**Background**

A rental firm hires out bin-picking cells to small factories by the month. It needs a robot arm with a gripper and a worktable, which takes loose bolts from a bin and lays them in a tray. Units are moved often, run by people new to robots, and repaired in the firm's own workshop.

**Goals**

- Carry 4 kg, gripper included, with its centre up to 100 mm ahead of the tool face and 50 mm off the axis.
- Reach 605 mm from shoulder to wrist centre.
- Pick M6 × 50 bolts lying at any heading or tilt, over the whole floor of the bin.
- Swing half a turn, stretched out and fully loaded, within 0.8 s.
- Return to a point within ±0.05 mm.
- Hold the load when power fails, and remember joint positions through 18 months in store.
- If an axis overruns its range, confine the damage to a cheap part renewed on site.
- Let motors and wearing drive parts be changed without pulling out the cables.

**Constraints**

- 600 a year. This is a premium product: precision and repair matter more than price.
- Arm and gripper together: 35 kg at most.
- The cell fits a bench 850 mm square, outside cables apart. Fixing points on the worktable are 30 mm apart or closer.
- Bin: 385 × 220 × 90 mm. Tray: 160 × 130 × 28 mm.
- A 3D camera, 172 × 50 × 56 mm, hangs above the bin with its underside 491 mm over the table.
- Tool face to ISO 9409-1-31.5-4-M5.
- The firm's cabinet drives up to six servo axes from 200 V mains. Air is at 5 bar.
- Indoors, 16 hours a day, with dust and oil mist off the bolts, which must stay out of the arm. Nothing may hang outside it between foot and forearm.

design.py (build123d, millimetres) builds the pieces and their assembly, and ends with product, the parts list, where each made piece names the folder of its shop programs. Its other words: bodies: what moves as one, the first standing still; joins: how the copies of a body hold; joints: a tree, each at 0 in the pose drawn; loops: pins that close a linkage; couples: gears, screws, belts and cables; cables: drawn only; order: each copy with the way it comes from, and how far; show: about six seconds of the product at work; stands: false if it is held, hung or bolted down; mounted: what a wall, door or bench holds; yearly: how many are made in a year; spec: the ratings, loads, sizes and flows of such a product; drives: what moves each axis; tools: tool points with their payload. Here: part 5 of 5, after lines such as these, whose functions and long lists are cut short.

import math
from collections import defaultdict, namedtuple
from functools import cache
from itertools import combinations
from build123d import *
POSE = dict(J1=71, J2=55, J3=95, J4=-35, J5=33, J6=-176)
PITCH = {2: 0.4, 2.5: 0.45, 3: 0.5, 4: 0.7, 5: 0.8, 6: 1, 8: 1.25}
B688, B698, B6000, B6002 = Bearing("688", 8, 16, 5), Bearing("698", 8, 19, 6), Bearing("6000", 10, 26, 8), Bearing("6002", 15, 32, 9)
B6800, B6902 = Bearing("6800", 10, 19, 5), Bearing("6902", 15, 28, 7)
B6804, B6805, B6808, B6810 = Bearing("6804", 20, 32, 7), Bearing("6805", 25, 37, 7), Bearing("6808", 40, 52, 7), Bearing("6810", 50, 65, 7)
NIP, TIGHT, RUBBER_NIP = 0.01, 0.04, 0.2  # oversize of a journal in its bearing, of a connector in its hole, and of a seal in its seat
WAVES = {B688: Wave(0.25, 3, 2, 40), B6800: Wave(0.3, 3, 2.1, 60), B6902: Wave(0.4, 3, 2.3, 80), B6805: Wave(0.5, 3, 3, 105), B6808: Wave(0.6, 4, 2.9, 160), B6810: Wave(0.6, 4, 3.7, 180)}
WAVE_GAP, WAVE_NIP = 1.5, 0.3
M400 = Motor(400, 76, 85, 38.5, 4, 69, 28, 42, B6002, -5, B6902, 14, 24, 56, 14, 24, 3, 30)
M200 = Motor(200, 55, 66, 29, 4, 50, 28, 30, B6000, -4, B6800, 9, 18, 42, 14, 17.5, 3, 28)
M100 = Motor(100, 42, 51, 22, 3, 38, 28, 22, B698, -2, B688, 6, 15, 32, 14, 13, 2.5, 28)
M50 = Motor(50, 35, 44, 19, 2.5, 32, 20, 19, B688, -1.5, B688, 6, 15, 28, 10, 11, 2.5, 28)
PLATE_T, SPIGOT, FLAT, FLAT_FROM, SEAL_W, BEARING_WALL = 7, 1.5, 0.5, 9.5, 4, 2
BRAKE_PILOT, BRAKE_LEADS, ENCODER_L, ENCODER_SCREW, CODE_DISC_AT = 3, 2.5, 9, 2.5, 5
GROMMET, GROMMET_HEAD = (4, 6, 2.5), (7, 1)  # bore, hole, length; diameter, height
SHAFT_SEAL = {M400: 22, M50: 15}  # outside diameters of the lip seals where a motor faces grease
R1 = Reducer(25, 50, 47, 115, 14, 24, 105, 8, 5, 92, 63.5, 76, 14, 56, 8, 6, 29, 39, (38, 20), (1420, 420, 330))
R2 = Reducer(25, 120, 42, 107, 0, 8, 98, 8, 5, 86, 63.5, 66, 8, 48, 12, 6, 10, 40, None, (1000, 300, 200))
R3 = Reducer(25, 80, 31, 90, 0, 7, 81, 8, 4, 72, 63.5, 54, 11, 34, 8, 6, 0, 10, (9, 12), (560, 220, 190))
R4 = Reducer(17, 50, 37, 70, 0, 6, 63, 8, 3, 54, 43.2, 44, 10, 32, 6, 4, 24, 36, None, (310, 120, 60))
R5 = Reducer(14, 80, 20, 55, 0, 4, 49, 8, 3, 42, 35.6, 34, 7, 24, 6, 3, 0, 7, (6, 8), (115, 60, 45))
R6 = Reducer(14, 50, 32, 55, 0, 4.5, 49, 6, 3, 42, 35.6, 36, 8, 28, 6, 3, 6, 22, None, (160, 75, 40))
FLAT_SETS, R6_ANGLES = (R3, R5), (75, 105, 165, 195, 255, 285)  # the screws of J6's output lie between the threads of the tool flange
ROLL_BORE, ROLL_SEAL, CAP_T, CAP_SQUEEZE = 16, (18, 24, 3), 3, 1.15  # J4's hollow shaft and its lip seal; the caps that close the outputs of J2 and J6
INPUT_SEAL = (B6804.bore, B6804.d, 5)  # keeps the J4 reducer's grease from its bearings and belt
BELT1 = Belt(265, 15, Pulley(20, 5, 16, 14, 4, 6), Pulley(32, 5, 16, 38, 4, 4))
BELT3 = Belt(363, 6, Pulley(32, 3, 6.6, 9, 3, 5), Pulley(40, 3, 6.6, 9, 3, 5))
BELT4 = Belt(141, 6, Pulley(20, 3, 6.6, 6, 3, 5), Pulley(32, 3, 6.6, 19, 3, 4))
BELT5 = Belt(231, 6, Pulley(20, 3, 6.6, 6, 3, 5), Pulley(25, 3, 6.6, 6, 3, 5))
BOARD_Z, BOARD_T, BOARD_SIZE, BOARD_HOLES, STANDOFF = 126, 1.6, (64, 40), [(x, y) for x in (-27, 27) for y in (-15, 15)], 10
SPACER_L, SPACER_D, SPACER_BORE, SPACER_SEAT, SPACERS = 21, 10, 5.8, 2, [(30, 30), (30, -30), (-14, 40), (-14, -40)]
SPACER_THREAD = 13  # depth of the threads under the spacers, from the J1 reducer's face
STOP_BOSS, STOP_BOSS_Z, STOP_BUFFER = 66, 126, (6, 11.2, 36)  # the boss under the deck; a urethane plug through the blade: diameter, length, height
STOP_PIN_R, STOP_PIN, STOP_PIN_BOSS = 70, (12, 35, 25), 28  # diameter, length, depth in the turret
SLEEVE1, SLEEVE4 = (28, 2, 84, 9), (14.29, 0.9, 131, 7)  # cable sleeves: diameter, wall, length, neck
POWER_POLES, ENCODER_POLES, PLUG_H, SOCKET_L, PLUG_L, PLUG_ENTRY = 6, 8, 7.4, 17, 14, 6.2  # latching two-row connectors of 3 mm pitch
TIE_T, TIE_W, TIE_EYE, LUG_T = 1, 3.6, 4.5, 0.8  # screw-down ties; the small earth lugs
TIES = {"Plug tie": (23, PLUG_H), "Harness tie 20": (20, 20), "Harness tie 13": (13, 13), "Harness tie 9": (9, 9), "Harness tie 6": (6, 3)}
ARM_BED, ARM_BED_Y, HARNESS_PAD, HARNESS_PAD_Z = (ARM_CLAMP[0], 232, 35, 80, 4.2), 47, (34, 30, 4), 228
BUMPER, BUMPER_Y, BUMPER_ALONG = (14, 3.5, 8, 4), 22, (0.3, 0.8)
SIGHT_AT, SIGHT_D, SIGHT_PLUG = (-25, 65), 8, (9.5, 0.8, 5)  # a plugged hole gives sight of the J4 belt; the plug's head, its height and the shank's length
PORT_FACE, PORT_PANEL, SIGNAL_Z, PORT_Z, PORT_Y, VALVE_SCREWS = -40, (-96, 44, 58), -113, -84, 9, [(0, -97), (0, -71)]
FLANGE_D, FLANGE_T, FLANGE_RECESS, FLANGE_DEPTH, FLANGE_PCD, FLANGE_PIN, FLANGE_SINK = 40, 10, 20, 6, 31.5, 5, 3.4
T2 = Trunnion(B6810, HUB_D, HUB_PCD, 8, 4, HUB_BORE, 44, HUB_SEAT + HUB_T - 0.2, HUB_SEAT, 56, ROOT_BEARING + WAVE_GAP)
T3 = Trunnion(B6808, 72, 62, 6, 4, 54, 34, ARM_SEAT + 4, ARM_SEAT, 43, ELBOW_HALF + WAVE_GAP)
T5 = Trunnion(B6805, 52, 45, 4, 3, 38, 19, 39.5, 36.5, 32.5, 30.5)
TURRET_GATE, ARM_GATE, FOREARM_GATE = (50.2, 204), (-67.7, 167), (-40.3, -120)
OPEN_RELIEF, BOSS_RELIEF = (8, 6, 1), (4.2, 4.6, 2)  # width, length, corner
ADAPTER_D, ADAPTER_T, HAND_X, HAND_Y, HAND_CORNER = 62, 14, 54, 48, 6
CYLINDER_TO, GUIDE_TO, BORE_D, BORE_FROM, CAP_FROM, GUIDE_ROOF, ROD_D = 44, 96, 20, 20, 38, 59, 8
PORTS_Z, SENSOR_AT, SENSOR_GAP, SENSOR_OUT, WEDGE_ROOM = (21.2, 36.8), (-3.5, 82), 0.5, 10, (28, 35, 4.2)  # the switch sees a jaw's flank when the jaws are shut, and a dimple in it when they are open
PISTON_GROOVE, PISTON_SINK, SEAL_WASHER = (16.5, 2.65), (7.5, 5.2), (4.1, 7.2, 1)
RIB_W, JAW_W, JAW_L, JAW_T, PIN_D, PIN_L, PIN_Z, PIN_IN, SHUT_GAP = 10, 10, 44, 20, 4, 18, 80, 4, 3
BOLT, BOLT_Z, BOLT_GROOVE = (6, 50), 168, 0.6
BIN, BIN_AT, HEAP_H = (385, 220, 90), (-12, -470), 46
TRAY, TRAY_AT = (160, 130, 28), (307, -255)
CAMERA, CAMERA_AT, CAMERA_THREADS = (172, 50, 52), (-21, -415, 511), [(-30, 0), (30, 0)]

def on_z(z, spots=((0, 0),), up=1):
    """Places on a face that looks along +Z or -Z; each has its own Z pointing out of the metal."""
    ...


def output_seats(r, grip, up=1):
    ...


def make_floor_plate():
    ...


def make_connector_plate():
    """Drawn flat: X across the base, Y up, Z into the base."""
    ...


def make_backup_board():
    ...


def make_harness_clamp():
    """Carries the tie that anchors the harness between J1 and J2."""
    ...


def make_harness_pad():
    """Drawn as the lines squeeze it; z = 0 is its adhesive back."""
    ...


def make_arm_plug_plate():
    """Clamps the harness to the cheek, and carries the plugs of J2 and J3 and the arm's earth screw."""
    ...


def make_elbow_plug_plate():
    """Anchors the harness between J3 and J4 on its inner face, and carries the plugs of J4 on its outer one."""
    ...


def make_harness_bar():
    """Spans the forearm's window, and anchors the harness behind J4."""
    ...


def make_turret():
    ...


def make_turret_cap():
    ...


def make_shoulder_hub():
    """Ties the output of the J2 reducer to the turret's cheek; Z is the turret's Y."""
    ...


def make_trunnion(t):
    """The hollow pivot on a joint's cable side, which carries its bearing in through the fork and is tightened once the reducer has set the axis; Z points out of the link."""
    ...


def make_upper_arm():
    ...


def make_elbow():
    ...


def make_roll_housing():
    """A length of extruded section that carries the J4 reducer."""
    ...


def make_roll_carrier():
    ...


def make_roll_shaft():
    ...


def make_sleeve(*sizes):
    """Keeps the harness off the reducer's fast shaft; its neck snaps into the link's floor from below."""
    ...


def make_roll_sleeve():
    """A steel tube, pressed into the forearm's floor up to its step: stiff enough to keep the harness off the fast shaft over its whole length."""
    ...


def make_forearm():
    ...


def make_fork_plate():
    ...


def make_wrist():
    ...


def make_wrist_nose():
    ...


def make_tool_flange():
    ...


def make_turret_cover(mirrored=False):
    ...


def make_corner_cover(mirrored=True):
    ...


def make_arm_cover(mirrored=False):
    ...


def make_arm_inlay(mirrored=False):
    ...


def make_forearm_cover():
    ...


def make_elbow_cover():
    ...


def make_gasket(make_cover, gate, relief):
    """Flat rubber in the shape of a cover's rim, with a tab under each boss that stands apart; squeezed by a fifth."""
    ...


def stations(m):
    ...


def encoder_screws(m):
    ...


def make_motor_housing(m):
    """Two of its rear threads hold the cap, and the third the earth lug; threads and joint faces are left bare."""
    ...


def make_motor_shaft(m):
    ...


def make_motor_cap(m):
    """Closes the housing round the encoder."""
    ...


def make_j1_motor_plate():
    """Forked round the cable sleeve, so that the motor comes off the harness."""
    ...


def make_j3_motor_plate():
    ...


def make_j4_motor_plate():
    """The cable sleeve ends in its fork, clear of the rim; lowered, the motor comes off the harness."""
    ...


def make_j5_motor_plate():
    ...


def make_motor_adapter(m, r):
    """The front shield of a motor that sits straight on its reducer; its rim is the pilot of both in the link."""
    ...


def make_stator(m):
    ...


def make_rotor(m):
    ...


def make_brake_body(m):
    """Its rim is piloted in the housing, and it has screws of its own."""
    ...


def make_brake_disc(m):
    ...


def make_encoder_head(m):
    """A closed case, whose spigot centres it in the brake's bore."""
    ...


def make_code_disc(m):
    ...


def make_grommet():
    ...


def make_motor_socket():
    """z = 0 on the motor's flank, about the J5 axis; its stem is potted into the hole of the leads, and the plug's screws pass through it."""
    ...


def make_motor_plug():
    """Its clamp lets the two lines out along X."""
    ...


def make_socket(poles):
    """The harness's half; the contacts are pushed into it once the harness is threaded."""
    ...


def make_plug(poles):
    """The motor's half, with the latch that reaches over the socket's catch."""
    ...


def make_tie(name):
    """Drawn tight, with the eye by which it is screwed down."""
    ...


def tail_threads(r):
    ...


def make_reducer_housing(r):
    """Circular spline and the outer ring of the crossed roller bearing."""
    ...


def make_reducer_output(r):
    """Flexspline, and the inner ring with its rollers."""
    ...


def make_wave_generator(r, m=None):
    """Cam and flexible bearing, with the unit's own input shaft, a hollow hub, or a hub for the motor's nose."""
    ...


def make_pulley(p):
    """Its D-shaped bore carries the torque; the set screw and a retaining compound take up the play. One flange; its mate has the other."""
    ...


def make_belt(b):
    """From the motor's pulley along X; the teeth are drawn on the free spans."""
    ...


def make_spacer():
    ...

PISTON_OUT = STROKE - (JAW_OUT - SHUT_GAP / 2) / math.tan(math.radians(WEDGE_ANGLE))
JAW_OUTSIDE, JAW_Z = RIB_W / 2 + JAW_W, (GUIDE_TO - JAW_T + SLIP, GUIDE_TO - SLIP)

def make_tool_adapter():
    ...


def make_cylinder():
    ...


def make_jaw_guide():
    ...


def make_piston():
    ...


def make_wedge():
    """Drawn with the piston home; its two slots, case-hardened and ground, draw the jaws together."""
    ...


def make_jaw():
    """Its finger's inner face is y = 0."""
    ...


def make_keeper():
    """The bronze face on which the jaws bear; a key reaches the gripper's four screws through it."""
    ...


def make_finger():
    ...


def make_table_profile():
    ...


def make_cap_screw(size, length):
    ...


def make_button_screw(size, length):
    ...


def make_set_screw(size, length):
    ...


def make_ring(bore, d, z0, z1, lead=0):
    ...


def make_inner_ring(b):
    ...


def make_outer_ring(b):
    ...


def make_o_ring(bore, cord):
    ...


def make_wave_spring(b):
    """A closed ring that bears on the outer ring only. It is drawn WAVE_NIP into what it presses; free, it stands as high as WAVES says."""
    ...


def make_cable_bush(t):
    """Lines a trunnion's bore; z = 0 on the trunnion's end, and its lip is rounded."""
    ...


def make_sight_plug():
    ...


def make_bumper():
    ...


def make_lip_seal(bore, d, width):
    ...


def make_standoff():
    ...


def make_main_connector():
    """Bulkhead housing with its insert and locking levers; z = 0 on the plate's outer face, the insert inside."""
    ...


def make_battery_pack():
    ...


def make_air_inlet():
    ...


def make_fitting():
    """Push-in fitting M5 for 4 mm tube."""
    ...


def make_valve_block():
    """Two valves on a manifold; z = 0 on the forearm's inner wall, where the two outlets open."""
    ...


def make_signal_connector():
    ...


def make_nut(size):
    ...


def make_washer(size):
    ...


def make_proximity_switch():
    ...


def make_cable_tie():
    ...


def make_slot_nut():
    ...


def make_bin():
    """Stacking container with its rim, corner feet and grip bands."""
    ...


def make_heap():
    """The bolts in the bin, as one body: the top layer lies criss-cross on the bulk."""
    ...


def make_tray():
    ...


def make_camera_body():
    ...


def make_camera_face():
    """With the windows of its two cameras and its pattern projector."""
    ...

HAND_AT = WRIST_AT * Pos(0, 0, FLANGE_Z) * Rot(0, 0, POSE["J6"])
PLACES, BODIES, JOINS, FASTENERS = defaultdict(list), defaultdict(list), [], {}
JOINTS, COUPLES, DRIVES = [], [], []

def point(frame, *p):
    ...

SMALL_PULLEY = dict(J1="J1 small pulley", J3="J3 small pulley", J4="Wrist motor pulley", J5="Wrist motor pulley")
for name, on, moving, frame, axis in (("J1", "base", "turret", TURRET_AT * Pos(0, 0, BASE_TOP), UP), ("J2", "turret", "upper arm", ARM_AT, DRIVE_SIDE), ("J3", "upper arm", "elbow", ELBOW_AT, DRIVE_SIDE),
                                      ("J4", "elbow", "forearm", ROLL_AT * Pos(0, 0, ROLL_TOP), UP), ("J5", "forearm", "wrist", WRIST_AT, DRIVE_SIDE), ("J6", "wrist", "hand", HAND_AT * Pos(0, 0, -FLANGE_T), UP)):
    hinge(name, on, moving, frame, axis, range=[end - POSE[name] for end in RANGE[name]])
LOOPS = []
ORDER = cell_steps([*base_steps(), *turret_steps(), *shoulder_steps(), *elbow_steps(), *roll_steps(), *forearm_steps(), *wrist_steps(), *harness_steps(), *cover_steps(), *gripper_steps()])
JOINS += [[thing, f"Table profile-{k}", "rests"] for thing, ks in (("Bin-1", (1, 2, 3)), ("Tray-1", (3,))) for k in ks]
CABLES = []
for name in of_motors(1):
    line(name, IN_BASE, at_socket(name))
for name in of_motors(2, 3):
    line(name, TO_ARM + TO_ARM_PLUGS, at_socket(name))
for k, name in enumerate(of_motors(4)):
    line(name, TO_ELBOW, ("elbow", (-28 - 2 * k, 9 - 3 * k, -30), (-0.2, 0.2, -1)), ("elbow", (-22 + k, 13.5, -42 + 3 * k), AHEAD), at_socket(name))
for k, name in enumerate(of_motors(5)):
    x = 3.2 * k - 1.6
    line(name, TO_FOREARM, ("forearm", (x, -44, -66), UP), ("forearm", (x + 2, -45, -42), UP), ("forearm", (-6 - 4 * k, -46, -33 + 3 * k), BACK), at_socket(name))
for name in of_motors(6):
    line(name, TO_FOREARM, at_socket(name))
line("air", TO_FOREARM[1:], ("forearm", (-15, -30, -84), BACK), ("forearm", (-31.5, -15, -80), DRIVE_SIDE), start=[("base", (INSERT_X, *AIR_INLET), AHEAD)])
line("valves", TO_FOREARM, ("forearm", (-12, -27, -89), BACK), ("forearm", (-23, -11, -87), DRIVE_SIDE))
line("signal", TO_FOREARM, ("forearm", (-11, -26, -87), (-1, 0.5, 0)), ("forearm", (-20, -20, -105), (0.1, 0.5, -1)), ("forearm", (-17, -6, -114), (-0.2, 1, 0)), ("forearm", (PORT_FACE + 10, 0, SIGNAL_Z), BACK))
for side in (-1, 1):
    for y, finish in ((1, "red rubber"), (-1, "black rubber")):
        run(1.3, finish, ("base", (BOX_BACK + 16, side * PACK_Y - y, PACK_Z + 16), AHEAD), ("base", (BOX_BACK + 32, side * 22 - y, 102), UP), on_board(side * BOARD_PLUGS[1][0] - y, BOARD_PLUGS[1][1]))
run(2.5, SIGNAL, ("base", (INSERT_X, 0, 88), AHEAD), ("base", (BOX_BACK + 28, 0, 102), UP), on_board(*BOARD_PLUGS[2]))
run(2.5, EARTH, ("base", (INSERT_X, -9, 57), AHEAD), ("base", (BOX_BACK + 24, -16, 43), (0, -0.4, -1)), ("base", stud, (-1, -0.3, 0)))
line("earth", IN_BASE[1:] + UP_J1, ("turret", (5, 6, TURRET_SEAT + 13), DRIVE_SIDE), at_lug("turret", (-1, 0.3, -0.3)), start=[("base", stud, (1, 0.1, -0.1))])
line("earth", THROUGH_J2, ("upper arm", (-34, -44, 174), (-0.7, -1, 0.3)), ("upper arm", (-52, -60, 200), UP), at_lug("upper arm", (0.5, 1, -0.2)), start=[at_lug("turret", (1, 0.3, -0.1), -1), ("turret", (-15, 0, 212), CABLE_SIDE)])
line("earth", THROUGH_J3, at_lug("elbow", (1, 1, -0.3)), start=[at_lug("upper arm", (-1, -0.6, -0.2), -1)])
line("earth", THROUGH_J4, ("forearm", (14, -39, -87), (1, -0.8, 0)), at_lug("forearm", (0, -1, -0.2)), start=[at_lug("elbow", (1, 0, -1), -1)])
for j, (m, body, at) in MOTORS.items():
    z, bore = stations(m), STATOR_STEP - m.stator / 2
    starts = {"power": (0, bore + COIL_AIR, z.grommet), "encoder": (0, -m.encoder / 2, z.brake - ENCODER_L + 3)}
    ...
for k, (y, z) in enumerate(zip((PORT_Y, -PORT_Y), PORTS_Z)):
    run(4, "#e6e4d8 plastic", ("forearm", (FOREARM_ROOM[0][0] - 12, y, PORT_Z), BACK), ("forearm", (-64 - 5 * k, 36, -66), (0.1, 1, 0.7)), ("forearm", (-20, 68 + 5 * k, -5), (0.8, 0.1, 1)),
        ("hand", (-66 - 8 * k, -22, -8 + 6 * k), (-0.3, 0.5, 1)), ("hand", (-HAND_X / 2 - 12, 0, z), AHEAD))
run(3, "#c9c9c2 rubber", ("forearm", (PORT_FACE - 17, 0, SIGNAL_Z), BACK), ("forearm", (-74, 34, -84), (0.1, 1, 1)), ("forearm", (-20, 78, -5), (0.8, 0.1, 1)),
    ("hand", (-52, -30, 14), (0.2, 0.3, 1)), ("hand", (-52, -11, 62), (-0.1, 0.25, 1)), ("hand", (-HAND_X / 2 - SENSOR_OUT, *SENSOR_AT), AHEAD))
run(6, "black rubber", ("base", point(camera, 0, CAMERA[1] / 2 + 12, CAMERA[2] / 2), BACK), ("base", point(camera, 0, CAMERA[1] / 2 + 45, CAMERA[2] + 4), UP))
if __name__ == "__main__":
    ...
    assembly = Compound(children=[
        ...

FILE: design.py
        *[at * make_ring(0, STOP_BUFFER[0] + RUBBER_NIP, 0, STOP_BUFFER[1], 0.4) for at in PLACES["Stop buffer"]],  # Stop buffer
        *[at * make_ring(0, STOP_PIN[0] + 2 * NIP, 0, STOP_PIN[1], 1) for at in PLACES["Stop pin"]],  # Stop pin
        *[at * make_spacer() for at in PLACES["Spacer"]],  # Spacer
        *[at * make_motor_housing(M400) for at in PLACES["Motor housing 400 W"]],  # Motor housing 400 W
        *[at * make_stator(M400) for at in PLACES["Stator 400 W"]],  # Stator 400 W
        *[at * make_grommet() for at in PLACES["Grommet"]],  # Grommet
        *[at * make_wave_spring(B6902) for at in PLACES["Wave spring 6902"]],  # Wave spring 6902
        *[at * make_motor_shaft(M400) for at in PLACES["Motor shaft 400 W"]],  # Motor shaft 400 W
        *[at * make_rotor(M400) for at in PLACES["Rotor 400 W"]],  # Rotor 400 W
        *[at * make_inner_ring(B6902) for at in PLACES["Bearing 6902 inner"]],  # Bearing 6902 inner
        *[at * make_outer_ring(B6902) for at in PLACES["Bearing 6902 outer"]],  # Bearing 6902 outer
        *[at * make_inner_ring(B6002) for at in PLACES["Bearing 6002 inner"]],  # Bearing 6002 inner
        *[at * make_outer_ring(B6002) for at in PLACES["Bearing 6002 outer"]],  # Bearing 6002 outer
        *[at * make_inner_ring(B6000) for at in PLACES["Bearing 6000 inner"]],  # Bearing 6000 inner
        *[at * make_outer_ring(B6000) for at in PLACES["Bearing 6000 outer"]],  # Bearing 6000 outer
        *[at * make_inner_ring(B698) for at in PLACES["Bearing 698 inner"]],  # Bearing 698 inner
        *[at * make_outer_ring(B698) for at in PLACES["Bearing 698 outer"]],  # Bearing 698 outer
        *[at * make_j1_motor_plate() for at in PLACES["J1 motor plate"]],  # J1 motor plate
        *[at * make_brake_body(M400) for at in PLACES["Brake body 400 W"]],  # Brake body 400 W
        *[at * make_brake_disc(M400) for at in PLACES["Brake disc 400 W"]],  # Brake disc 400 W
        *[at * make_encoder_head(M400) for at in PLACES["Encoder head 400 W"]],  # Encoder head 400 W
        *[at * make_code_disc(M400) for at in PLACES["Code disc 400 W"]],  # Code disc 400 W
        *[at * make_socket(POWER_POLES) for at in PLACES["Power socket"]],  # Power socket
        *[at * make_socket(ENCODER_POLES) for at in PLACES["Encoder socket"]],  # Encoder socket
        *[at * make_motor_cap(M400) for at in PLACES["Motor cap 400 W"]],  # Motor cap 400 W
        *[at * make_pulley(BELT1.small) for at in PLACES["J1 small pulley"]],  # J1 small pulley
        *[at * make_belt(BELT1) for at in PLACES["J1 belt"]],  # J1 belt
        *[at * make_plug(POWER_POLES) for at in PLACES["Power plug"]],  # Power plug
        *[at * make_plug(ENCODER_POLES) for at in PLACES["Encoder plug"]],  # Encoder plug
        *[at * make_connector_plate() for at in PLACES["Connector plate"]],  # Connector plate
        *[at * make_air_inlet() for at in PLACES["Air inlet"]],  # Air inlet
        *[at * make_nut(8) for at in PLACES["Nut M8"]],  # Nut M8
        *[at * make_ring(4.3, 8, 0, 1) for at in PLACES["Earth lug"]],  # Earth lug
        *[at * make_ring(3.2, 6, 0, LUG_T) for at in PLACES["Earth lug M3"]],  # Earth lug M3
        *[at * make_ring(2.7, 5, 0, LUG_T) for at in PLACES["Earth lug M2.5"]],  # Earth lug M2.5
        *[at * make_nut(4) for at in PLACES["Nut M4"]],  # Nut M4
        *[at * make_standoff() for at in PLACES["Standoff"]],  # Standoff
        *[at * make_backup_board() for at in PLACES["Backup board"]],  # Backup board
        *[at * make_main_connector() for at in PLACES["Main connector"]],  # Main connector
        *[at * make_battery_pack() for at in PLACES["Battery pack"]],  # Battery pack
        *[at * make_floor_plate() for at in PLACES["Floor plate"]],  # Floor plate
        *[at * make_turret() for at in PLACES["Turret"]],  # Turret
        *[at * make_sleeve(*SLEEVE1) for at in PLACES["J1 cable sleeve"]],  # J1 cable sleeve
        *[at * make_turret_cap() for at in PLACES["Turret cap"]],  # Turret cap
        *[at * make_upper_arm() for at in PLACES["Upper arm"]],  # Upper arm
        *[at * make_bumper() for at in PLACES["J3 bumper"]],  # J3 bumper
        *[at * make_wave_spring(B6810) for at in PLACES["Wave spring 6810"]],  # Wave spring 6810
        *[at * make_inner_ring(B6810) for at in PLACES["Bearing 6810 inner"]],  # Bearing 6810 inner
        *[at * make_outer_ring(B6810) for at in PLACES["Bearing 6810 outer"]],  # Bearing 6810 outer
        *[at * make_trunnion(T2) for at in PLACES["J2 trunnion"]],  # J2 trunnion
        *[at * make_cable_bush(T2) for at in PLACES["J2 cable bush"]],  # J2 cable bush
        *[at * make_motor_socket() for at in PLACES["J6 motor socket"]],  # J6 motor socket
        *[at * make_motor_plug() for at in PLACES["J6 motor plug"]],  # J6 motor plug
        *[at * make_motor_adapter(M400, R2) for at in PLACES["J2 motor adapter"]],  # J2 motor adapter
        *[at * make_lip_seal(M400.nose, SHAFT_SEAL[M400], SEAL_W) for at in PLACES["Lip seal 14x22x4"]],  # Lip seal 14x22x4
        *[at * make_o_ring(46, 1.5) for at in PLACES["O-ring 46x1.5"]],  # O-ring 46x1.5
        *[at * make_reducer_housing(R2) for at in PLACES["J2 circular spline"]],  # J2 circular spline
        *[at * make_reducer_output(R2) for at in PLACES["J2 flexspline"]],  # J2 flexspline
        *[at * make_wave_generator(R2, M400) for at in PLACES["J2 wave generator"]],  # J2 wave generator
        *[at * make_ring(0, R2.bore * CAP_SQUEEZE, 0, CAP_T, 0.4) for at in PLACES["Sealing cap 10"]],  # Sealing cap 10
        *[at * make_shoulder_hub() for at in PLACES["Shoulder hub"]],  # Shoulder hub
        *[at * make_elbow() for at in PLACES["Elbow"]],  # Elbow
        *[at * make_wave_spring(B6808) for at in PLACES["Wave spring 6808"]],  # Wave spring 6808
        *[at * make_inner_ring(B6808) for at in PLACES["Bearing 6808 inner"]],  # Bearing 6808 inner
        *[at * make_outer_ring(B6808) for at in PLACES["Bearing 6808 outer"]],  # Bearing 6808 outer

        *[at * make_pulley(BELT3.large) for at in PLACES["J3 large pulley"]],  # J3 large pulley
        *[at * make_reducer_housing(R3) for at in PLACES["J3 circular spline"]],  # J3 circular spline
        *[at * make_reducer_output(R3) for at in PLACES["J3 flexspline"]],  # J3 flexspline
        *[at * make_wave_generator(R3) for at in PLACES["J3 wave generator"]],  # J3 wave generator
        *[at * make_trunnion(T3) for at in PLACES["J3 trunnion"]],  # J3 trunnion
        *[at * make_motor_housing(M200) for at in PLACES["Motor housing 200 W"]],  # Motor housing 200 W
        *[at * make_stator(M200) for at in PLACES["Stator 200 W"]],  # Stator 200 W
        *[at * make_wave_spring(B6800) for at in PLACES["Wave spring 6800"]],  # Wave spring 6800
        *[at * make_motor_shaft(M200) for at in PLACES["Motor shaft 200 W"]],  # Motor shaft 200 W
        *[at * make_rotor(M200) for at in PLACES["Rotor 200 W"]],  # Rotor 200 W
        *[at * make_inner_ring(B6800) for at in PLACES["Bearing 6800 inner"]],  # Bearing 6800 inner
        *[at * make_outer_ring(B6800) for at in PLACES["Bearing 6800 outer"]],  # Bearing 6800 outer
        *[at * make_j3_motor_plate() for at in PLACES["J3 motor plate"]],  # J3 motor plate
        *[at * make_brake_body(M200) for at in PLACES["Brake body 200 W"]],  # Brake body 200 W
        *[at * make_brake_disc(M200) for at in PLACES["Brake disc 200 W"]],  # Brake disc 200 W
        *[at * make_encoder_head(M200) for at in PLACES["Encoder head 200 W"]],  # Encoder head 200 W
        *[at * make_code_disc(M200) for at in PLACES["Code disc 200 W"]],  # Code disc 200 W
        *[at * make_motor_cap(M200) for at in PLACES["Motor cap 200 W"]],  # Motor cap 200 W
        *[at * make_pulley(BELT3.small) for at in PLACES["J3 small pulley"]],  # J3 small pulley
        *[at * make_belt(BELT3) for at in PLACES["J3 belt"]],  # J3 belt
        *[at * make_motor_housing(M100) for at in PLACES["Motor housing 100 W"]],  # Motor housing 100 W
        *[at * make_stator(M100) for at in PLACES["Stator 100 W"]],  # Stator 100 W
        *[at * make_wave_spring(B688) for at in PLACES["Wave spring 688"]],  # Wave spring 688
        *[at * make_motor_shaft(M100) for at in PLACES["Motor shaft 100 W"]],  # Motor shaft 100 W
        *[at * make_rotor(M100) for at in PLACES["Rotor 100 W"]],  # Rotor 100 W
        *[at * make_inner_ring(B688) for at in PLACES["Bearing 688 inner"]],  # Bearing 688 inner
        *[at * make_outer_ring(B688) for at in PLACES["Bearing 688 outer"]],  # Bearing 688 outer
        *[at * make_j4_motor_plate() for at in PLACES["J4 motor plate"]],  # J4 motor plate
        *[at * make_brake_body(M100) for at in PLACES["Brake body 100 W"]],  # Brake body 100 W
        *[at * make_brake_disc(M100) for at in PLACES["Brake disc 100 W"]],  # Brake disc 100 W
        *[at * make_encoder_head(M100) for at in PLACES["Encoder head 100 W"]],  # Encoder head 100 W
        *[at * make_code_disc(M100) for at in PLACES["Code disc 100 W"]],  # Code disc 100 W
        *[at * make_motor_cap(M100) for at in PLACES["Motor cap 100 W"]],  # Motor cap 100 W
        *[at * make_pulley(BELT4.small) for at in PLACES["Wrist motor pulley"]],  # Wrist motor pulley
        *[at * make_sight_plug() for at in PLACES["Sight plug"]],  # Sight plug
        *[at * make_roll_shaft() for at in PLACES["J4 input shaft"]],  # J4 input shaft
        *[at * make_inner_ring(B6804) for at in PLACES["Bearing 6804 inner"]],  # Bearing 6804 inner
        *[at * make_outer_ring(B6804) for at in PLACES["Bearing 6804 outer"]],  # Bearing 6804 outer
        *[at * make_pulley(BELT4.large) for at in PLACES["J4 large pulley"]],  # J4 large pulley
        *[at * make_roll_carrier() for at in PLACES["J4 carrier"]],  # J4 carrier
        *[at * make_o_ring(42, 1.5) for at in PLACES["O-ring 42x1.5"]],  # O-ring 42x1.5
        *[at * make_reducer_housing(R4) for at in PLACES["J4 circular spline"]],  # J4 circular spline
        *[at * make_reducer_output(R4) for at in PLACES["J4 flexspline"]],  # J4 flexspline
        *[at * make_wave_generator(R4) for at in PLACES["J4 wave generator"]],  # J4 wave generator
        *[at * make_lip_seal(*ROLL_SEAL) for at in PLACES["Lip seal 18x24x3"]],  # Lip seal 18x24x3
        *[at * make_lip_seal(*INPUT_SEAL) for at in PLACES["Lip seal 20x32x5"]],  # Lip seal 20x32x5
        *[at * make_belt(BELT4) for at in PLACES["J4 belt"]],  # J4 belt
        *[at * make_roll_housing() for at in PLACES["Roll housing"]],  # Roll housing
        *[at * make_elbow_cover() for at in PLACES["Elbow cover"]],  # Elbow cover
        *[at * make_forearm() for at in PLACES["Forearm"]],  # Forearm
        *[at * make_roll_sleeve() for at in PLACES["J4 cable sleeve"]],  # J4 cable sleeve
        *[at * make_fork_plate() for at in PLACES["Fork plate"]],  # Fork plate
        *[at * make_valve_block() for at in PLACES["Valve block"]],  # Valve block
        *[at * make_fitting() for at in PLACES["Air fitting"]],  # Air fitting
        *[at * make_signal_connector() for at in PLACES["Signal connector"]],  # Signal connector
        *[at * make_wrist() for at in PLACES["Wrist housing"]],  # Wrist housing
        *[at * make_wave_spring(B6805) for at in PLACES["Wave spring 6805"]],  # Wave spring 6805
        *[at * make_inner_ring(B6805) for at in PLACES["Bearing 6805 inner"]],  # Bearing 6805 inner
        *[at * make_outer_ring(B6805) for at in PLACES["Bearing 6805 outer"]],  # Bearing 6805 outer
        *[at * make_pulley(BELT5.large) for at in PLACES["J5 large pulley"]],  # J5 large pulley
        *[at * make_reducer_housing(R5) for at in PLACES["J5 circular spline"]],  # J5 circular spline
        *[at * make_reducer_output(R5) for at in PLACES["J5 flexspline"]],  # J5 flexspline
        *[at * make_wave_generator(R5) for at in PLACES["J5 wave generator"]],  # J5 wave generator
        *[at * make_trunnion(T5) for at in PLACES["J5 trunnion"]],  # J5 trunnion
        *[at * make_motor_housing(M50) for at in PLACES["Motor housing 50 W"]],  # Motor housing 50 W
        *[at * make_stator(M50) for at in PLACES["Stator 50 W"]],  # Stator 50 W
        *[at * make_motor_shaft(M50) for at in PLACES["Motor shaft 50 W"]],  # Motor shaft 50 W
        *[at * make_rotor(M50) for at in PLACES["Rotor 50 W"]],  # Rotor 50 W
        *[at * make_j5_motor_plate() for at in PLACES["J5 motor plate"]],  # J5 motor plate
        *[at * make_brake_body(M50) for at in PLACES["Brake body 50 W"]],  # Brake body 50 W
        *[at * make_brake_disc(M50) for at in PLACES["Brake disc 50 W"]],  # Brake disc 50 W
        *[at * make_encoder_head(M50) for at in PLACES["Encoder head 50 W"]],  # Encoder head 50 W
        *[at * make_code_disc(M50) for at in PLACES["Code disc 50 W"]],  # Code disc 50 W
        *[at * make_motor_cap(M50) for at in PLACES["Motor cap 50 W"]],  # Motor cap 50 W
        *[at * make_belt(BELT5) for at in PLACES["J5 belt"]],  # J5 belt
        *[at * make_motor_adapter(M50, R6) for at in PLACES["J6 motor adapter"]],  # J6 motor adapter
        *[at * make_lip_seal(M50.nose, SHAFT_SEAL[M50], SEAL_W) for at in PLACES["Lip seal 6x15x4"]],  # Lip seal 6x15x4
        *[at * make_o_ring(25, 1) for at in PLACES["O-ring 25x1"]],  # O-ring 25x1
        *[at * make_reducer_housing(R6) for at in PLACES["J6 circular spline"]],  # J6 circular spline
        *[at * make_reducer_output(R6) for at in PLACES["J6 flexspline"]],  # J6 flexspline
        *[at * make_wave_generator(R6, M50) for at in PLACES["J6 wave generator"]],  # J6 wave generator
        *[at * make_ring(0, R6.bore * CAP_SQUEEZE, 0, CAP_T, 0.4) for at in PLACES["Sealing cap 6"]],  # Sealing cap 6
        *[at * make_wrist_nose() for at in PLACES["Wrist nose"]],  # Wrist nose
        *[at * make_tool_flange() for at in PLACES["Tool flange"]],  # Tool flange
        *[at * make_harness_clamp() for at in PLACES["Harness clamp"]],  # Harness clamp
        *[at * make_arm_plug_plate() for at in PLACES["Arm plug plate"]],  # Arm plug plate
        *[at * make_elbow_plug_plate() for at in PLACES["Elbow plug plate"]],  # Elbow plug plate
        *[at * make_harness_bar() for at in PLACES["Harness bar"]],  # Harness bar
        *[at * make_tie("Plug tie") for at in PLACES["Plug tie"]],  # Plug tie
        *[at * make_tie("Harness tie 20") for at in PLACES["Harness tie 20"]],  # Harness tie 20
        *[at * make_tie("Harness tie 13") for at in PLACES["Harness tie 13"]],  # Harness tie 13
        *[at * make_tie("Harness tie 9") for at in PLACES["Harness tie 9"]],  # Harness tie 9
        *[at * make_tie("Harness tie 6") for at in PLACES["Harness tie 6"]],  # Harness tie 6
        *[at * make_harness_pad() for at in PLACES["Harness pad"]],  # Harness pad
        *[at * make_gasket(make_turret_cover, TURRET_GATE, OPEN_RELIEF) for at in PLACES["Turret gasket"]],  # Turret gasket
        *[at * make_turret_cover() for at in PLACES["Turret cover drive side"]],  # Turret cover drive side
        *[at * make_turret_cover(mirrored=True) for at in PLACES["Turret cover cable side"]],  # Turret cover cable side
        *[at * make_corner_cover() for at in PLACES["Turret corner cover"]],  # Turret corner cover
        *[at * make_arm_inlay() for at in PLACES["Arm inlay drive side"]],  # Arm inlay drive side
        *[at * make_arm_inlay(mirrored=True) for at in PLACES["Arm inlay cable side"]],  # Arm inlay cable side
        *[at * make_gasket(make_arm_cover, ARM_GATE, OPEN_RELIEF) for at in PLACES["Arm gasket"]],  # Arm gasket
        *[at * make_arm_cover() for at in PLACES["Arm cover drive side"]],  # Arm cover drive side
        *[at * make_arm_cover(mirrored=True) for at in PLACES["Arm cover cable side"]],  # Arm cover cable side
        *[at * make_gasket(make_forearm_cover, FOREARM_GATE, BOSS_RELIEF) for at in PLACES["Forearm gasket"]],  # Forearm gasket
        *[at * make_forearm_cover() for at in PLACES["Forearm cover"]],  # Forearm cover
        *[at * make_wedge() for at in PLACES["Wedge"]],  # Wedge
        *[at * make_jaw() for at in PLACES["Jaw"]],  # Jaw
        *[at * make_ring(0, PIN_D + NIP, 0, PIN_L, 0.4) for at in PLACES["Jaw pin"]],  # Jaw pin
        *[at * make_jaw_guide() for at in PLACES["Jaw guide"]],  # Jaw guide
        *[at * make_lip_seal(ROD_D, 12, 3) for at in PLACES["Rod seal"]],  # Rod seal
        *[at * make_piston() for at in PLACES["Piston"]],  # Piston
        *[at * make_o_ring(16.5, 2) for at in PLACES["O-ring 16.5x2"]],  # O-ring 16.5x2
        *[at * make_ring(*SEAL_WASHER[:2], 0, SEAL_WASHER[2]) for at in PLACES["Sealing washer"]],  # Sealing washer
        *[at * make_o_ring(20, 1.5) for at in PLACES["O-ring 20x1.5"]],  # O-ring 20x1.5
        *[at * make_cylinder() for at in PLACES["Gripper cylinder"]],  # Gripper cylinder
        *[at * make_ring(0, FLANGE_PIN, 0, 10, 0.4) for at in PLACES["Flange pin"]],  # Flange pin
        *[at * make_tool_adapter() for at in PLACES["Tool adapter"]],  # Tool adapter
        *[at * make_keeper() for at in PLACES["Keeper plate"]],  # Keeper plate
        *[at * make_proximity_switch() for at in PLACES["Proximity switch"]],  # Proximity switch
        *[at * make_nut(5) for at in PLACES["Nut M5"]],  # Nut M5
        *[at * make_cable_tie() for at in PLACES["Cable tie"]],  # Cable tie
        *[at * make_finger() for at in PLACES["Finger"]],  # Finger
        *[at * make_cap_screw(*BOLT) for at in PLACES["Picked bolt"]],  # Picked bolt
        *[at * make_table_profile() for at in PLACES["Table profile"]],  # Table profile
        *[at * make_slot_nut() for at in PLACES["Slot nut"]],  # Slot nut
        *[at * make_bin() for at in PLACES["Bin"]],  # Bin
        *[at * make_heap() for at in PLACES["Heap of bolts"]],  # Heap of bolts
        *[at * make_tray() for at in PLACES["Tray"]],  # Tray
        *[at * make_camera_body() for at in PLACES["Camera body"]],  # Camera body
        *[at * make_camera_face() for at in PLACES["Camera face"]],  # Camera face
        *[at * make_ring(0, 3, 0, 8, 0.3) for at in PLACES["Dowel 3x8"]],  # Dowel 3x8
        *[at * make_ring(0, 3, 0, 16, 0.3) for at in PLACES["Dowel 3x16"]],  # Dowel 3x16
        *[at * make_ring(0, 4, 0, 10, 0.3) for at in PLACES["Dowel 4x10"]],  # Dowel 4x10
        *[at * make_ring(0, 5, 0, 10, 0.3) for at in PLACES["Dowel 5x10"]],  # Dowel 5x10
        *[at * make_washer(3) for at in PLACES["Washer M3"]],  # Washer M3
        *[at * make_washer(4) for at in PLACES["Washer M4"]],  # Washer M4
        *[at * make_washer(5) for at in PLACES["Washer M5"]],  # Washer M5
        *[at * make_button_screw(2.5, 6) for at in PLACES["Button screw M2.5x6"]],  # Button screw M2.5x6
        *[at * make_cap_screw(2.5, 10) for at in PLACES["Screw M2.5x10"]],  # Screw M2.5x10
        *[at * make_cap_screw(2.5, 16) for at in PLACES["Screw M2.5x16"]],  # Screw M2.5x16
        *[at * make_cap_screw(2.5, 25) for at in PLACES["Screw M2.5x25"]],  # Screw M2.5x25
        *[at * make_button_screw(3, 4) for at in PLACES["Button screw M3x4"]],  # Button screw M3x4
        *[at * make_set_screw(3, 4) for at in PLACES["Set screw M3x4"]],  # Set screw M3x4
        *[at * make_button_screw(3, 5) for at in PLACES["Button screw M3x5"]],  # Button screw M3x5
        *[at * make_set_screw(3, 5) for at in PLACES["Set screw M3x5"]],  # Set screw M3x5
        *[at * make_button_screw(3, 6) for at in PLACES["Button screw M3x6"]],  # Button screw M3x6
        *[at * make_button_screw(3, 8) for at in PLACES["Button screw M3x8"]],  # Button screw M3x8
        *[at * make_cap_screw(3, 8) for at in PLACES["Screw M3x8"]],  # Screw M3x8
        *[at * make_cap_screw(3, 10) for at in PLACES["Screw M3x10"]],  # Screw M3x10
        *[at * make_cap_screw(3, 12) for at in PLACES["Screw M3x12"]],  # Screw M3x12
        *[at * make_cap_screw(3, 16) for at in PLACES["Screw M3x16"]],  # Screw M3x16
        *[at * make_cap_screw(3, 40) for at in PLACES["Screw M3x40"]],  # Screw M3x40
        *[at * make_set_screw(4, 4) for at in PLACES["Set screw M4x4"]],  # Set screw M4x4
        *[at * make_set_screw(4, 6) for at in PLACES["Set screw M4x6"]],  # Set screw M4x6
        *[at * make_button_screw(4, 8) for at in PLACES["Button screw M4x8"]],  # Button screw M4x8
        *[at * make_cap_screw(4, 10) for at in PLACES["Screw M4x10"]],  # Screw M4x10
        *[at * make_cap_screw(4, 14) for at in PLACES["Screw M4x14"]],  # Screw M4x14
        *[at * make_cap_screw(4, 30) for at in PLACES["Screw M4x30"]],  # Screw M4x30
        *[at * make_cap_screw(4, 40) for at in PLACES["Screw M4x40"]],  # Screw M4x40
        *[at * make_cap_screw(4, 60) for at in PLACES["Screw M4x60"]],  # Screw M4x60
        *[at * make_cap_screw(5, 14) for at in PLACES["Screw M5x14"]],  # Screw M5x14
        *[at * make_cap_screw(5, 20) for at in PLACES["Screw M5x20"]],  # Screw M5x20
        *[at * make_cap_screw(5, 25) for at in PLACES["Screw M5x25"]],  # Screw M5x25
        *[at * make_cap_screw(5, 40) for at in PLACES["Screw M5x40"]],  # Screw M5x40
        *[at * make_cap_screw(5, 50) for at in PLACES["Screw M5x50"]],  # Screw M5x50
        *[at * make_cap_screw(6, 12) for at in PLACES["Screw M6x12"]],  # Screw M6x12
        *[at * make_cap_screw(6, 16) for at in PLACES["Screw M6x16"]],  # Screw M6x16
        *[at * make_cap_screw(6, 25) for at in PLACES["Screw M6x25"]],  # Screw M6x25
        *[at * make_cap_screw(8, 20) for at in PLACES["Screw M8x20"]],  # Screw M8x20
    ])


def made(name, material, finish, folder=None, **words):
    return {name: {"folder": folder or name.lower().replace(" ", "_"), "material": material, "finish": finish, **words}}


def bought(name, what, finish, material, grams=None, **words):
    return {name: {"bought": what, "finish": finish, "material": material, **({"grams": grams} if grams else {}), **words}}


def threads(places, size, depth, male=False):
    return [{"male": male, "d": size, "pitch": PITCH[size], "from": point(at, 0, 0, 0), "to": point(at, 0, 0, -depth)} for at in places]


def pieces():
    white, casting, alloy, plastic = "#f2f2ee paint", "aluminium A356", "aluminium 6061-T6", "PC-ABS"
    rows = [made(name, casting, white) for name in ("Base", "Turret", "Upper arm", "Elbow", "Forearm")]
    rows += [made("Roll housing", "aluminium 6063-T6", white), made("Table profile", "aluminium 6063-T6", "aluminium"), made("Backup board", "FR4", "green plastic")]
    rows += [made(name, alloy, "#1c1c1e paint") for name in ("Wrist housing", "Wrist nose")]
    rows += [made(f"{name} {side} side", plastic, "#f2f2ee plastic") for name in ("Turret cover", "Arm cover", "Arm inlay") for side in ("drive", "cable")]
    rows += [made(name, plastic, "#f2f2ee plastic") for name in ("Forearm cover", "Elbow cover", "Turret corner cover")]
    rows += [made(f"{name} gasket", "rubber NBR", "dark grey rubber") for name in ("Turret", "Arm", "Forearm")]
    rows += [made(name, alloy, "aluminium") for name in ("Shoulder hub", "J2 trunnion", "J3 trunnion", "J5 trunnion", "J4 carrier", "J2 motor adapter", "J6 motor adapter", "Tool adapter", "Piston")]
    rows += [made(name, alloy, "#b3a08e anodised aluminium") for name in ("Gripper cylinder", "Jaw guide")]
    rows += [made(f"J{j} {name}", alloy, "aluminium") for j in "1345" for name in ("motor plate", "large pulley")]
    rows += [made(name, alloy, "aluminium") for name in SMALL_PULLEY.values()]
    rows += [made(name, "steel DC01", "zinc steel") for name in ("Floor plate", "Connector plate", "Harness clamp", "Harness bar", "Arm plug plate", "Elbow plug plate")]
    rows += [made("Turret cap", "aluminium 5052-H32", white), made("Fork plate", "aluminium 5052-H32", "#6b5f58 paint"), made("Keeper plate", "phosphor bronze", "bronze")]
    rows += [made(name, "alloy steel 42CrMo4", "blackened steel") for name in ("Tool flange", "Jaw", "J4 input shaft")]
    rows += [made("Wedge", "case-hardening steel 16MnCr5", "blackened steel"), made("Stop block", "mild steel S235", "zinc steel")]
    rows += [bought(name, f"hardened and ground dowel pin ISO 8734, {d} m6 x {length}, 60 HRC", "steel", "bearing steel 100Cr6") for name, d, length in (("Jaw pin", PIN_D, PIN_L), ("Stop pin", *STOP_PIN[:2]))]
    rows += [made("Finger", "alloy steel 42CrMo4", "nickel"), made("Spacer", "free-cutting steel 11SMnPb30", "zinc steel")]
    rows += [made("J1 cable sleeve", "acetal (POM)", "white plastic"), made("J4 cable sleeve", "stainless steel 304", "stainless steel")]
    for m, amps, stator, rotor, brake in ((M400, 2.6, 400, 150, 210), (M200, 1.5, 220, 75, 120), (M100, 0.9, 125, 40, 65), (M50, 0.6, 60, 18, 35)):
        w, torque = f"{m.watts} W", round(m.watts / 314, 2)
        motor_name, brake_name, encoder = f"frameless AC servo motor {w} 200 V {amps} A {torque} N m, windings capped and varnished for 1.5 kV", f"spring-applied brake 24 V {m.watts // 80 + 3} W {round(1.2 * torque, 1)} N m", f"housed absolute multi-turn encoder 17 bit 5 V, size {m.encoder}, for a {m.nose} mm shaft"
        rows += [made(f"Motor housing {w}", "aluminium 6063-T6", "black anodised aluminium"), made(f"Motor shaft {w}", "steel C45", "blackened steel"), made(f"Motor cap {w}", "aluminium 5052-H32", "black anodised aluminium"),
                 bought(f"Stator {w}", motor_name, "copper", "steel", stator), bought(f"Rotor {w}", motor_name, "nickel", "steel", rotor),
                 bought(f"Brake body {w}", brake_name, "zinc steel", "steel", brake, threads=threads(on_z(stations(m).brake, encoder_screws(m), -1), ENCODER_SCREW, 4.5)), bought(f"Brake disc {w}", brake_name, "blackened steel", "steel", brake // 10),
                 bought(f"Encoder head {w}", encoder, "black paint", "aluminium", m.encoder // 2), bought(f"Code disc {w}", encoder, "stainless steel", "stainless steel", 2)]
    for j, r in enumerate((R1, R2, R3, R4, R5, R6), 1):
        name = f"{'flat' if r in FLAT_SETS else 'cup'} strain wave reducer size {r.size}, {r.ratio}:1, with crossed roller bearing" + (", hollow" if r.bore > 12 else "") + (", sealed input shaft" if r.stub else "")
        rows += [bought(f"J{j} circular spline", name, "steel", "steel", r.grams[0], threads=threads(on_z(SPACER_SEAT, tail_threads(r), -1), 5, SPACER_THREAD - SPACER_SEAT)),
                 bought(f"J{j} flexspline", name, "blackened steel", "steel", r.grams[1], threads=threads(output_seats(r, 0), r.out_screw, r.out_t)),
                 bought(f"J{j} wave generator", name, "steel", "steel", r.grams[2])]
    rows += [bought(f"J{j} belt", f"toothed belt HTD {b.length}-{b.small.pitch}M-{b.width}", "black rubber", "rubber") for j, b in zip("1345", (BELT1, BELT3, BELT4, BELT5))]
    rows += [{f"Bearing {b.name} {side}": {"bought": f"BEARING {b.name}"}} for b in (B688, B698, B6000, B6002, B6800, B6902, B6804, B6805) for side in ("inner", "outer")]
    rows += [bought(f"Bearing {b.name} {side}", f"sealed ball bearing {b.name}-2RS, {b.bore}x{b.d}x{b.width}", "steel", "bearing steel") for b in (B6808, B6810) for side in ("inner", "outer")]
    rows += [{name: {"bought": "ORING " + name.split()[1]}} for name in PLACES if name.startswith("O-ring")]
    rows += [bought(name, f"NBR radial {name.lower()}", "black rubber", "rubber NBR") for name in PLACES if name.startswith("Lip seal")]
    rows += [bought(f"Sealing cap {r.bore}", f"NBR sealing cap {r.bore}x{CAP_T}", "black rubber", "rubber NBR") for r in (R2, R6)]
    rows += [bought(f"Wave spring {b.name}", f"wave washer for a {b.d} mm bearing seat, strip {w.strip}, {w.waves} waves, {w.free} free, {w.newtons} N at {WAVE_GAP}", "steel", "spring steel", flexible=True) for b, w in WAVES.items()]
    rows += [bought(f"{kind} {half}", f"keyed latching wire-to-wire {half}, 3 mm pitch, {poles} poles, 600 V 8.5 A", "black plastic", "PA6", 2)
             for kind, poles in (("Power", POWER_POLES), ("Encoder", ENCODER_POLES)) for half in ("socket", "plug")]
    rows += [bought(name, f"nylon cable tie {TIE_W} mm with an eye for M3", "white plastic", "PA6", 1, flexible=True) for name in TIES]
    rows += [bought(f"Earth lug M{size}", f"ring terminal M{size} for the protective earth", "tin", "copper") for size in (2.5, 3)]
    rows += [bought("Grommet", f"NBR grommet for a {GROMMET[1]} mm hole", "black rubber", "rubber NBR"),
             bought("J2 cable bush", f"nylon cable bush for a {T2.bore} mm hole", "white plastic", "PA6"),
             bought("Harness pad", "self-adhesive CR sponge pad {} x {} x {}".format(*HARNESS_PAD), "dark grey rubber", "foam"),
             bought("J6 motor socket", "keyed hybrid servo motor socket, 6 poles 400 V 2 A and 6 poles 30 V 1 A", "black plastic", "PBT-GF30", 2),
             bought("J6 motor plug", "keyed hybrid servo motor plug, screw-locked, with angled cable clamp, 6 poles 400 V 2 A and 6 poles 30 V 1 A", "black plastic", "PBT-GF30", 8),
             bought("J3 bumper", f"push-in urethane bumper {BUMPER[0]} mm, Shore 90 A", "dark grey rubber", "rubber"), bought("Sight plug", f"blanking plug for an {SIGHT_D} mm hole", "#f2f2ee plastic", "LDPE")]
    rows += [bought("Rod seal", "NBR rod seal 8x12x3", "black rubber", "rubber NBR"), bought("Stop buffer", f"urethane round cord for a {STOP_BUFFER[0]} mm hole, Shore 90 A", "#d9a520 rubber", "rubber"),
             bought("Sealing washer", "bonded seal M4", "zinc steel", "steel"), {"Nut M4": {"bought": "ISO4032 M4"}, "Nut M5": {"bought": "ISO4035 M5"}, "Nut M8": {"bought": "ISO4035 M8"}},
             {"Standoff": {"bought": f"STANDOFF M3x{STANDOFF}"}, "Flange pin": {"bought": f"ISO2338 {FLANGE_PIN}x10"}},
             bought("Main connector", "heavy-duty bulkhead connector size 10B, modular: 20 poles 500 V 16 A, 36 poles 50 V 4 A, and earth", "dark grey paint", "aluminium", 220),
             bought("Battery pack", "encoder backup battery pack 3.6 V 2.4 Ah, primary, with fuse, lead and plug", "#1f6fb5 plastic", "plastic", 24),
             bought("Air inlet", "bulkhead push-in union M8 for 4 mm tube", "nickel", "brass", 8, threads=threads(on_z(12), 8, 12, True)),
             bought("Earth lug", "ring terminal M4 for the protective earth", "tin", "copper"),
             bought("Valve block", "manifold with two 3/2 solenoid valves 24 V 0.4 W, normally open to shut the gripper and normally closed to open it, with a check valve in its inlet", "light grey plastic", "aluminium", 55,
                    threads=threads(on_z(0, [(y, PORT_Z - z) for y, z in VALVE_SCREWS]), 3, 5) + threads(on_z(0, [(-PORT_Y, 0), (PORT_Y, 0)]), 5, 4.5)),
             bought("Air fitting", "push-in fitting M5 for 4 mm tube", "black plastic", "brass", 3, threads=threads(on_z(0), 5, 4, True)),
             bought("Signal connector", "panel connector M12, 10 poles, 30 V 1.5 A, with its plug", "black plastic", "brass", 14),
             bought("Proximity switch", "inductive proximity switch M5, range 1.5 mm, 24 V 10 mA", "stainless steel", "stainless steel", 4, threads=threads(on_z(SENSOR_OUT), 5, SENSOR_OUT + HAND_X / 2 - JAW_OUTSIDE - SENSOR_GAP, True)),
             bought("Cable tie", "nylon cable tie 3.6 mm", "white plastic", "PA6", 1, flexible=True),
             bought("Slot nut", "T-slot nut M8", "zinc steel", "steel", threads=threads(on_z(0), 8, 5.3)),
             bought("Bin", "stacking container {} x {} x {}".format(*BIN), "#0f86d8 plastic", "PP", 480, prop=True), bought("Tray", "three-compartment tray {} x {} x {}".format(*TRAY), "#dfe2e4 plastic", "PP", 70, prop=True),
             bought("Heap of bolts", "loose bolts M6 x 50, the work", "zinc steel", "steel", 4000, prop=True), bought("Picked bolt", "bolt M6 x 50, the work", "zinc steel", "steel", prop=True),
             bought("Camera body", "stereo 3D camera with pattern projector, PoE 12 W", "#0d3a66 paint", "aluminium", 560, threads=threads(on_z(CAMERA[2] + 4, CAMERA_THREADS), 4, 7)),
             bought("Camera face", "stereo 3D camera with pattern projector, PoE 12 W", "aluminium", "aluminium", 90), FASTENERS]
    return {name: row for table in rows for name, row in table.items()}


def to(seconds, grip, *angles):
    return {"move": {**{j: angle - POSE[j] for j, angle in zip(POSE, angles)}, "grip": grip}, "seconds": seconds}


# The camera hangs low over the bin, and is a keep-out box in the controller's model of the cell: the arm lifts out by drawing its elbow back and tilting the gripper forward, 80 mm over the rim.
OPEN, OFF_TRAY, ABOVE_BIN, ABOVE_TRAY = -PISTON_OUT, (64, 41, 100, -12, 36, -197), (-6, 36, 108, 0, -4, -76), (50, 36, 99, 0, 45, 50)

product = {
    "name": "Bin-picking robot arm",
    "yearly": 600,
    "pieces": pieces(),
    "bodies": dict(BODIES),
    "joins": JOINS,
    "joints": JOINTS,
    "couples": COUPLES,
    "loops": LOOPS,
    "drives": DRIVES,
    "tools": [{"on": "Tool flange-1", "at": point(HAND_AT, 0, 0, 0), "payload_kg": 4}],
    # The servo controller stands in its own cabinet; everything enters by the main connector and the air inlet.
    # 280 V DC link, from the controller's 200 V mains: six servo amplifiers, one for each motor (J1, J2 2.6 A, peak 7.8; J3 1.5 A, peak 4.5; J4 0.9 A; J5, J6 0.6 A).
    # 24 V 3 A, from the controller: one output for each brake (J1, J2 0.33 A, J3 0.21 A, the others less), two for the valves (17 mA), and the gripper's switch (10 mA) with its input.
    # 5 V 1 A, from the controller: six encoders (80 mA each), each on a serial input. 3.6 V 0.25 mA, from the two packs through the backup board: the encoders' turn counters, for two years.
    # Each motor has a power line (phases, earth and brake) and an encoder line (supply, data and backup), which end in a keyed plug each; J6's go on across J5 by the flex loop. Valves and gripper switch have a line each.
    # Main connector: 18 phases on its 500 V module; 7 brake, 14 encoder, 3 valve and 10 signal cores on its 50 V module. Earth: a lug on each motor, and a lead from link to link.
    # 48 V PoE, from the vision controller: the camera (12 W), by its own network cable along the overhead beam.
    # The stop buttons are on the cabinet and its pendant: their two-channel circuit opens the amplifiers' contactors and the brakes' 24 V. Air: 5 bar by a 4 mm tube.
    "cables": CABLES,
    "order": ORDER,
    "show": [to(0.2, OPEN), to(0.4, OPEN, *OFF_TRAY), to(1, OPEN, *ABOVE_BIN), to(0.5, OPEN, -10, 62, 67, 12, 53, -88), to(0.3, 0), to(0.5, 0, *ABOVE_BIN),
             to(1, 0, *ABOVE_TRAY), to(0.5, 0, 50, 54, 97, 0, 28, 50), to(0.3, OPEN), to(0.4, OPEN, *ABOVE_TRAY), to(0.7, OPEN, *OFF_TRAY), to(0.4, 0, *POSE.values())],
    "stands": False,
    # The table is bolted to a bench, and the camera under an overhead beam; neither is drawn
    "mounted": ["Table profile-1", "Table profile-2", "Table profile-3", "Camera body-1"],
    # Mass: the arm's 28 kg, with an estimated 0.7 kg of gripper, 15.9 kg of table and 0.65 kg of camera; bin, tray and bolts aren't counted.
    "spec": {"grams": 45250,
             # Each flow runs from a fitting to its side of the piston; the valves feed and vent it by the tubes
             "flows": [{"of": "air", "bar": 5, "in": point(HAND_AT, -HAND_X / 2 - 9, 0, z), "out": point(HAND_AT, 2 - BORE_D / 2, 0, z), "bore": 2} for z in PORTS_Z]},
}
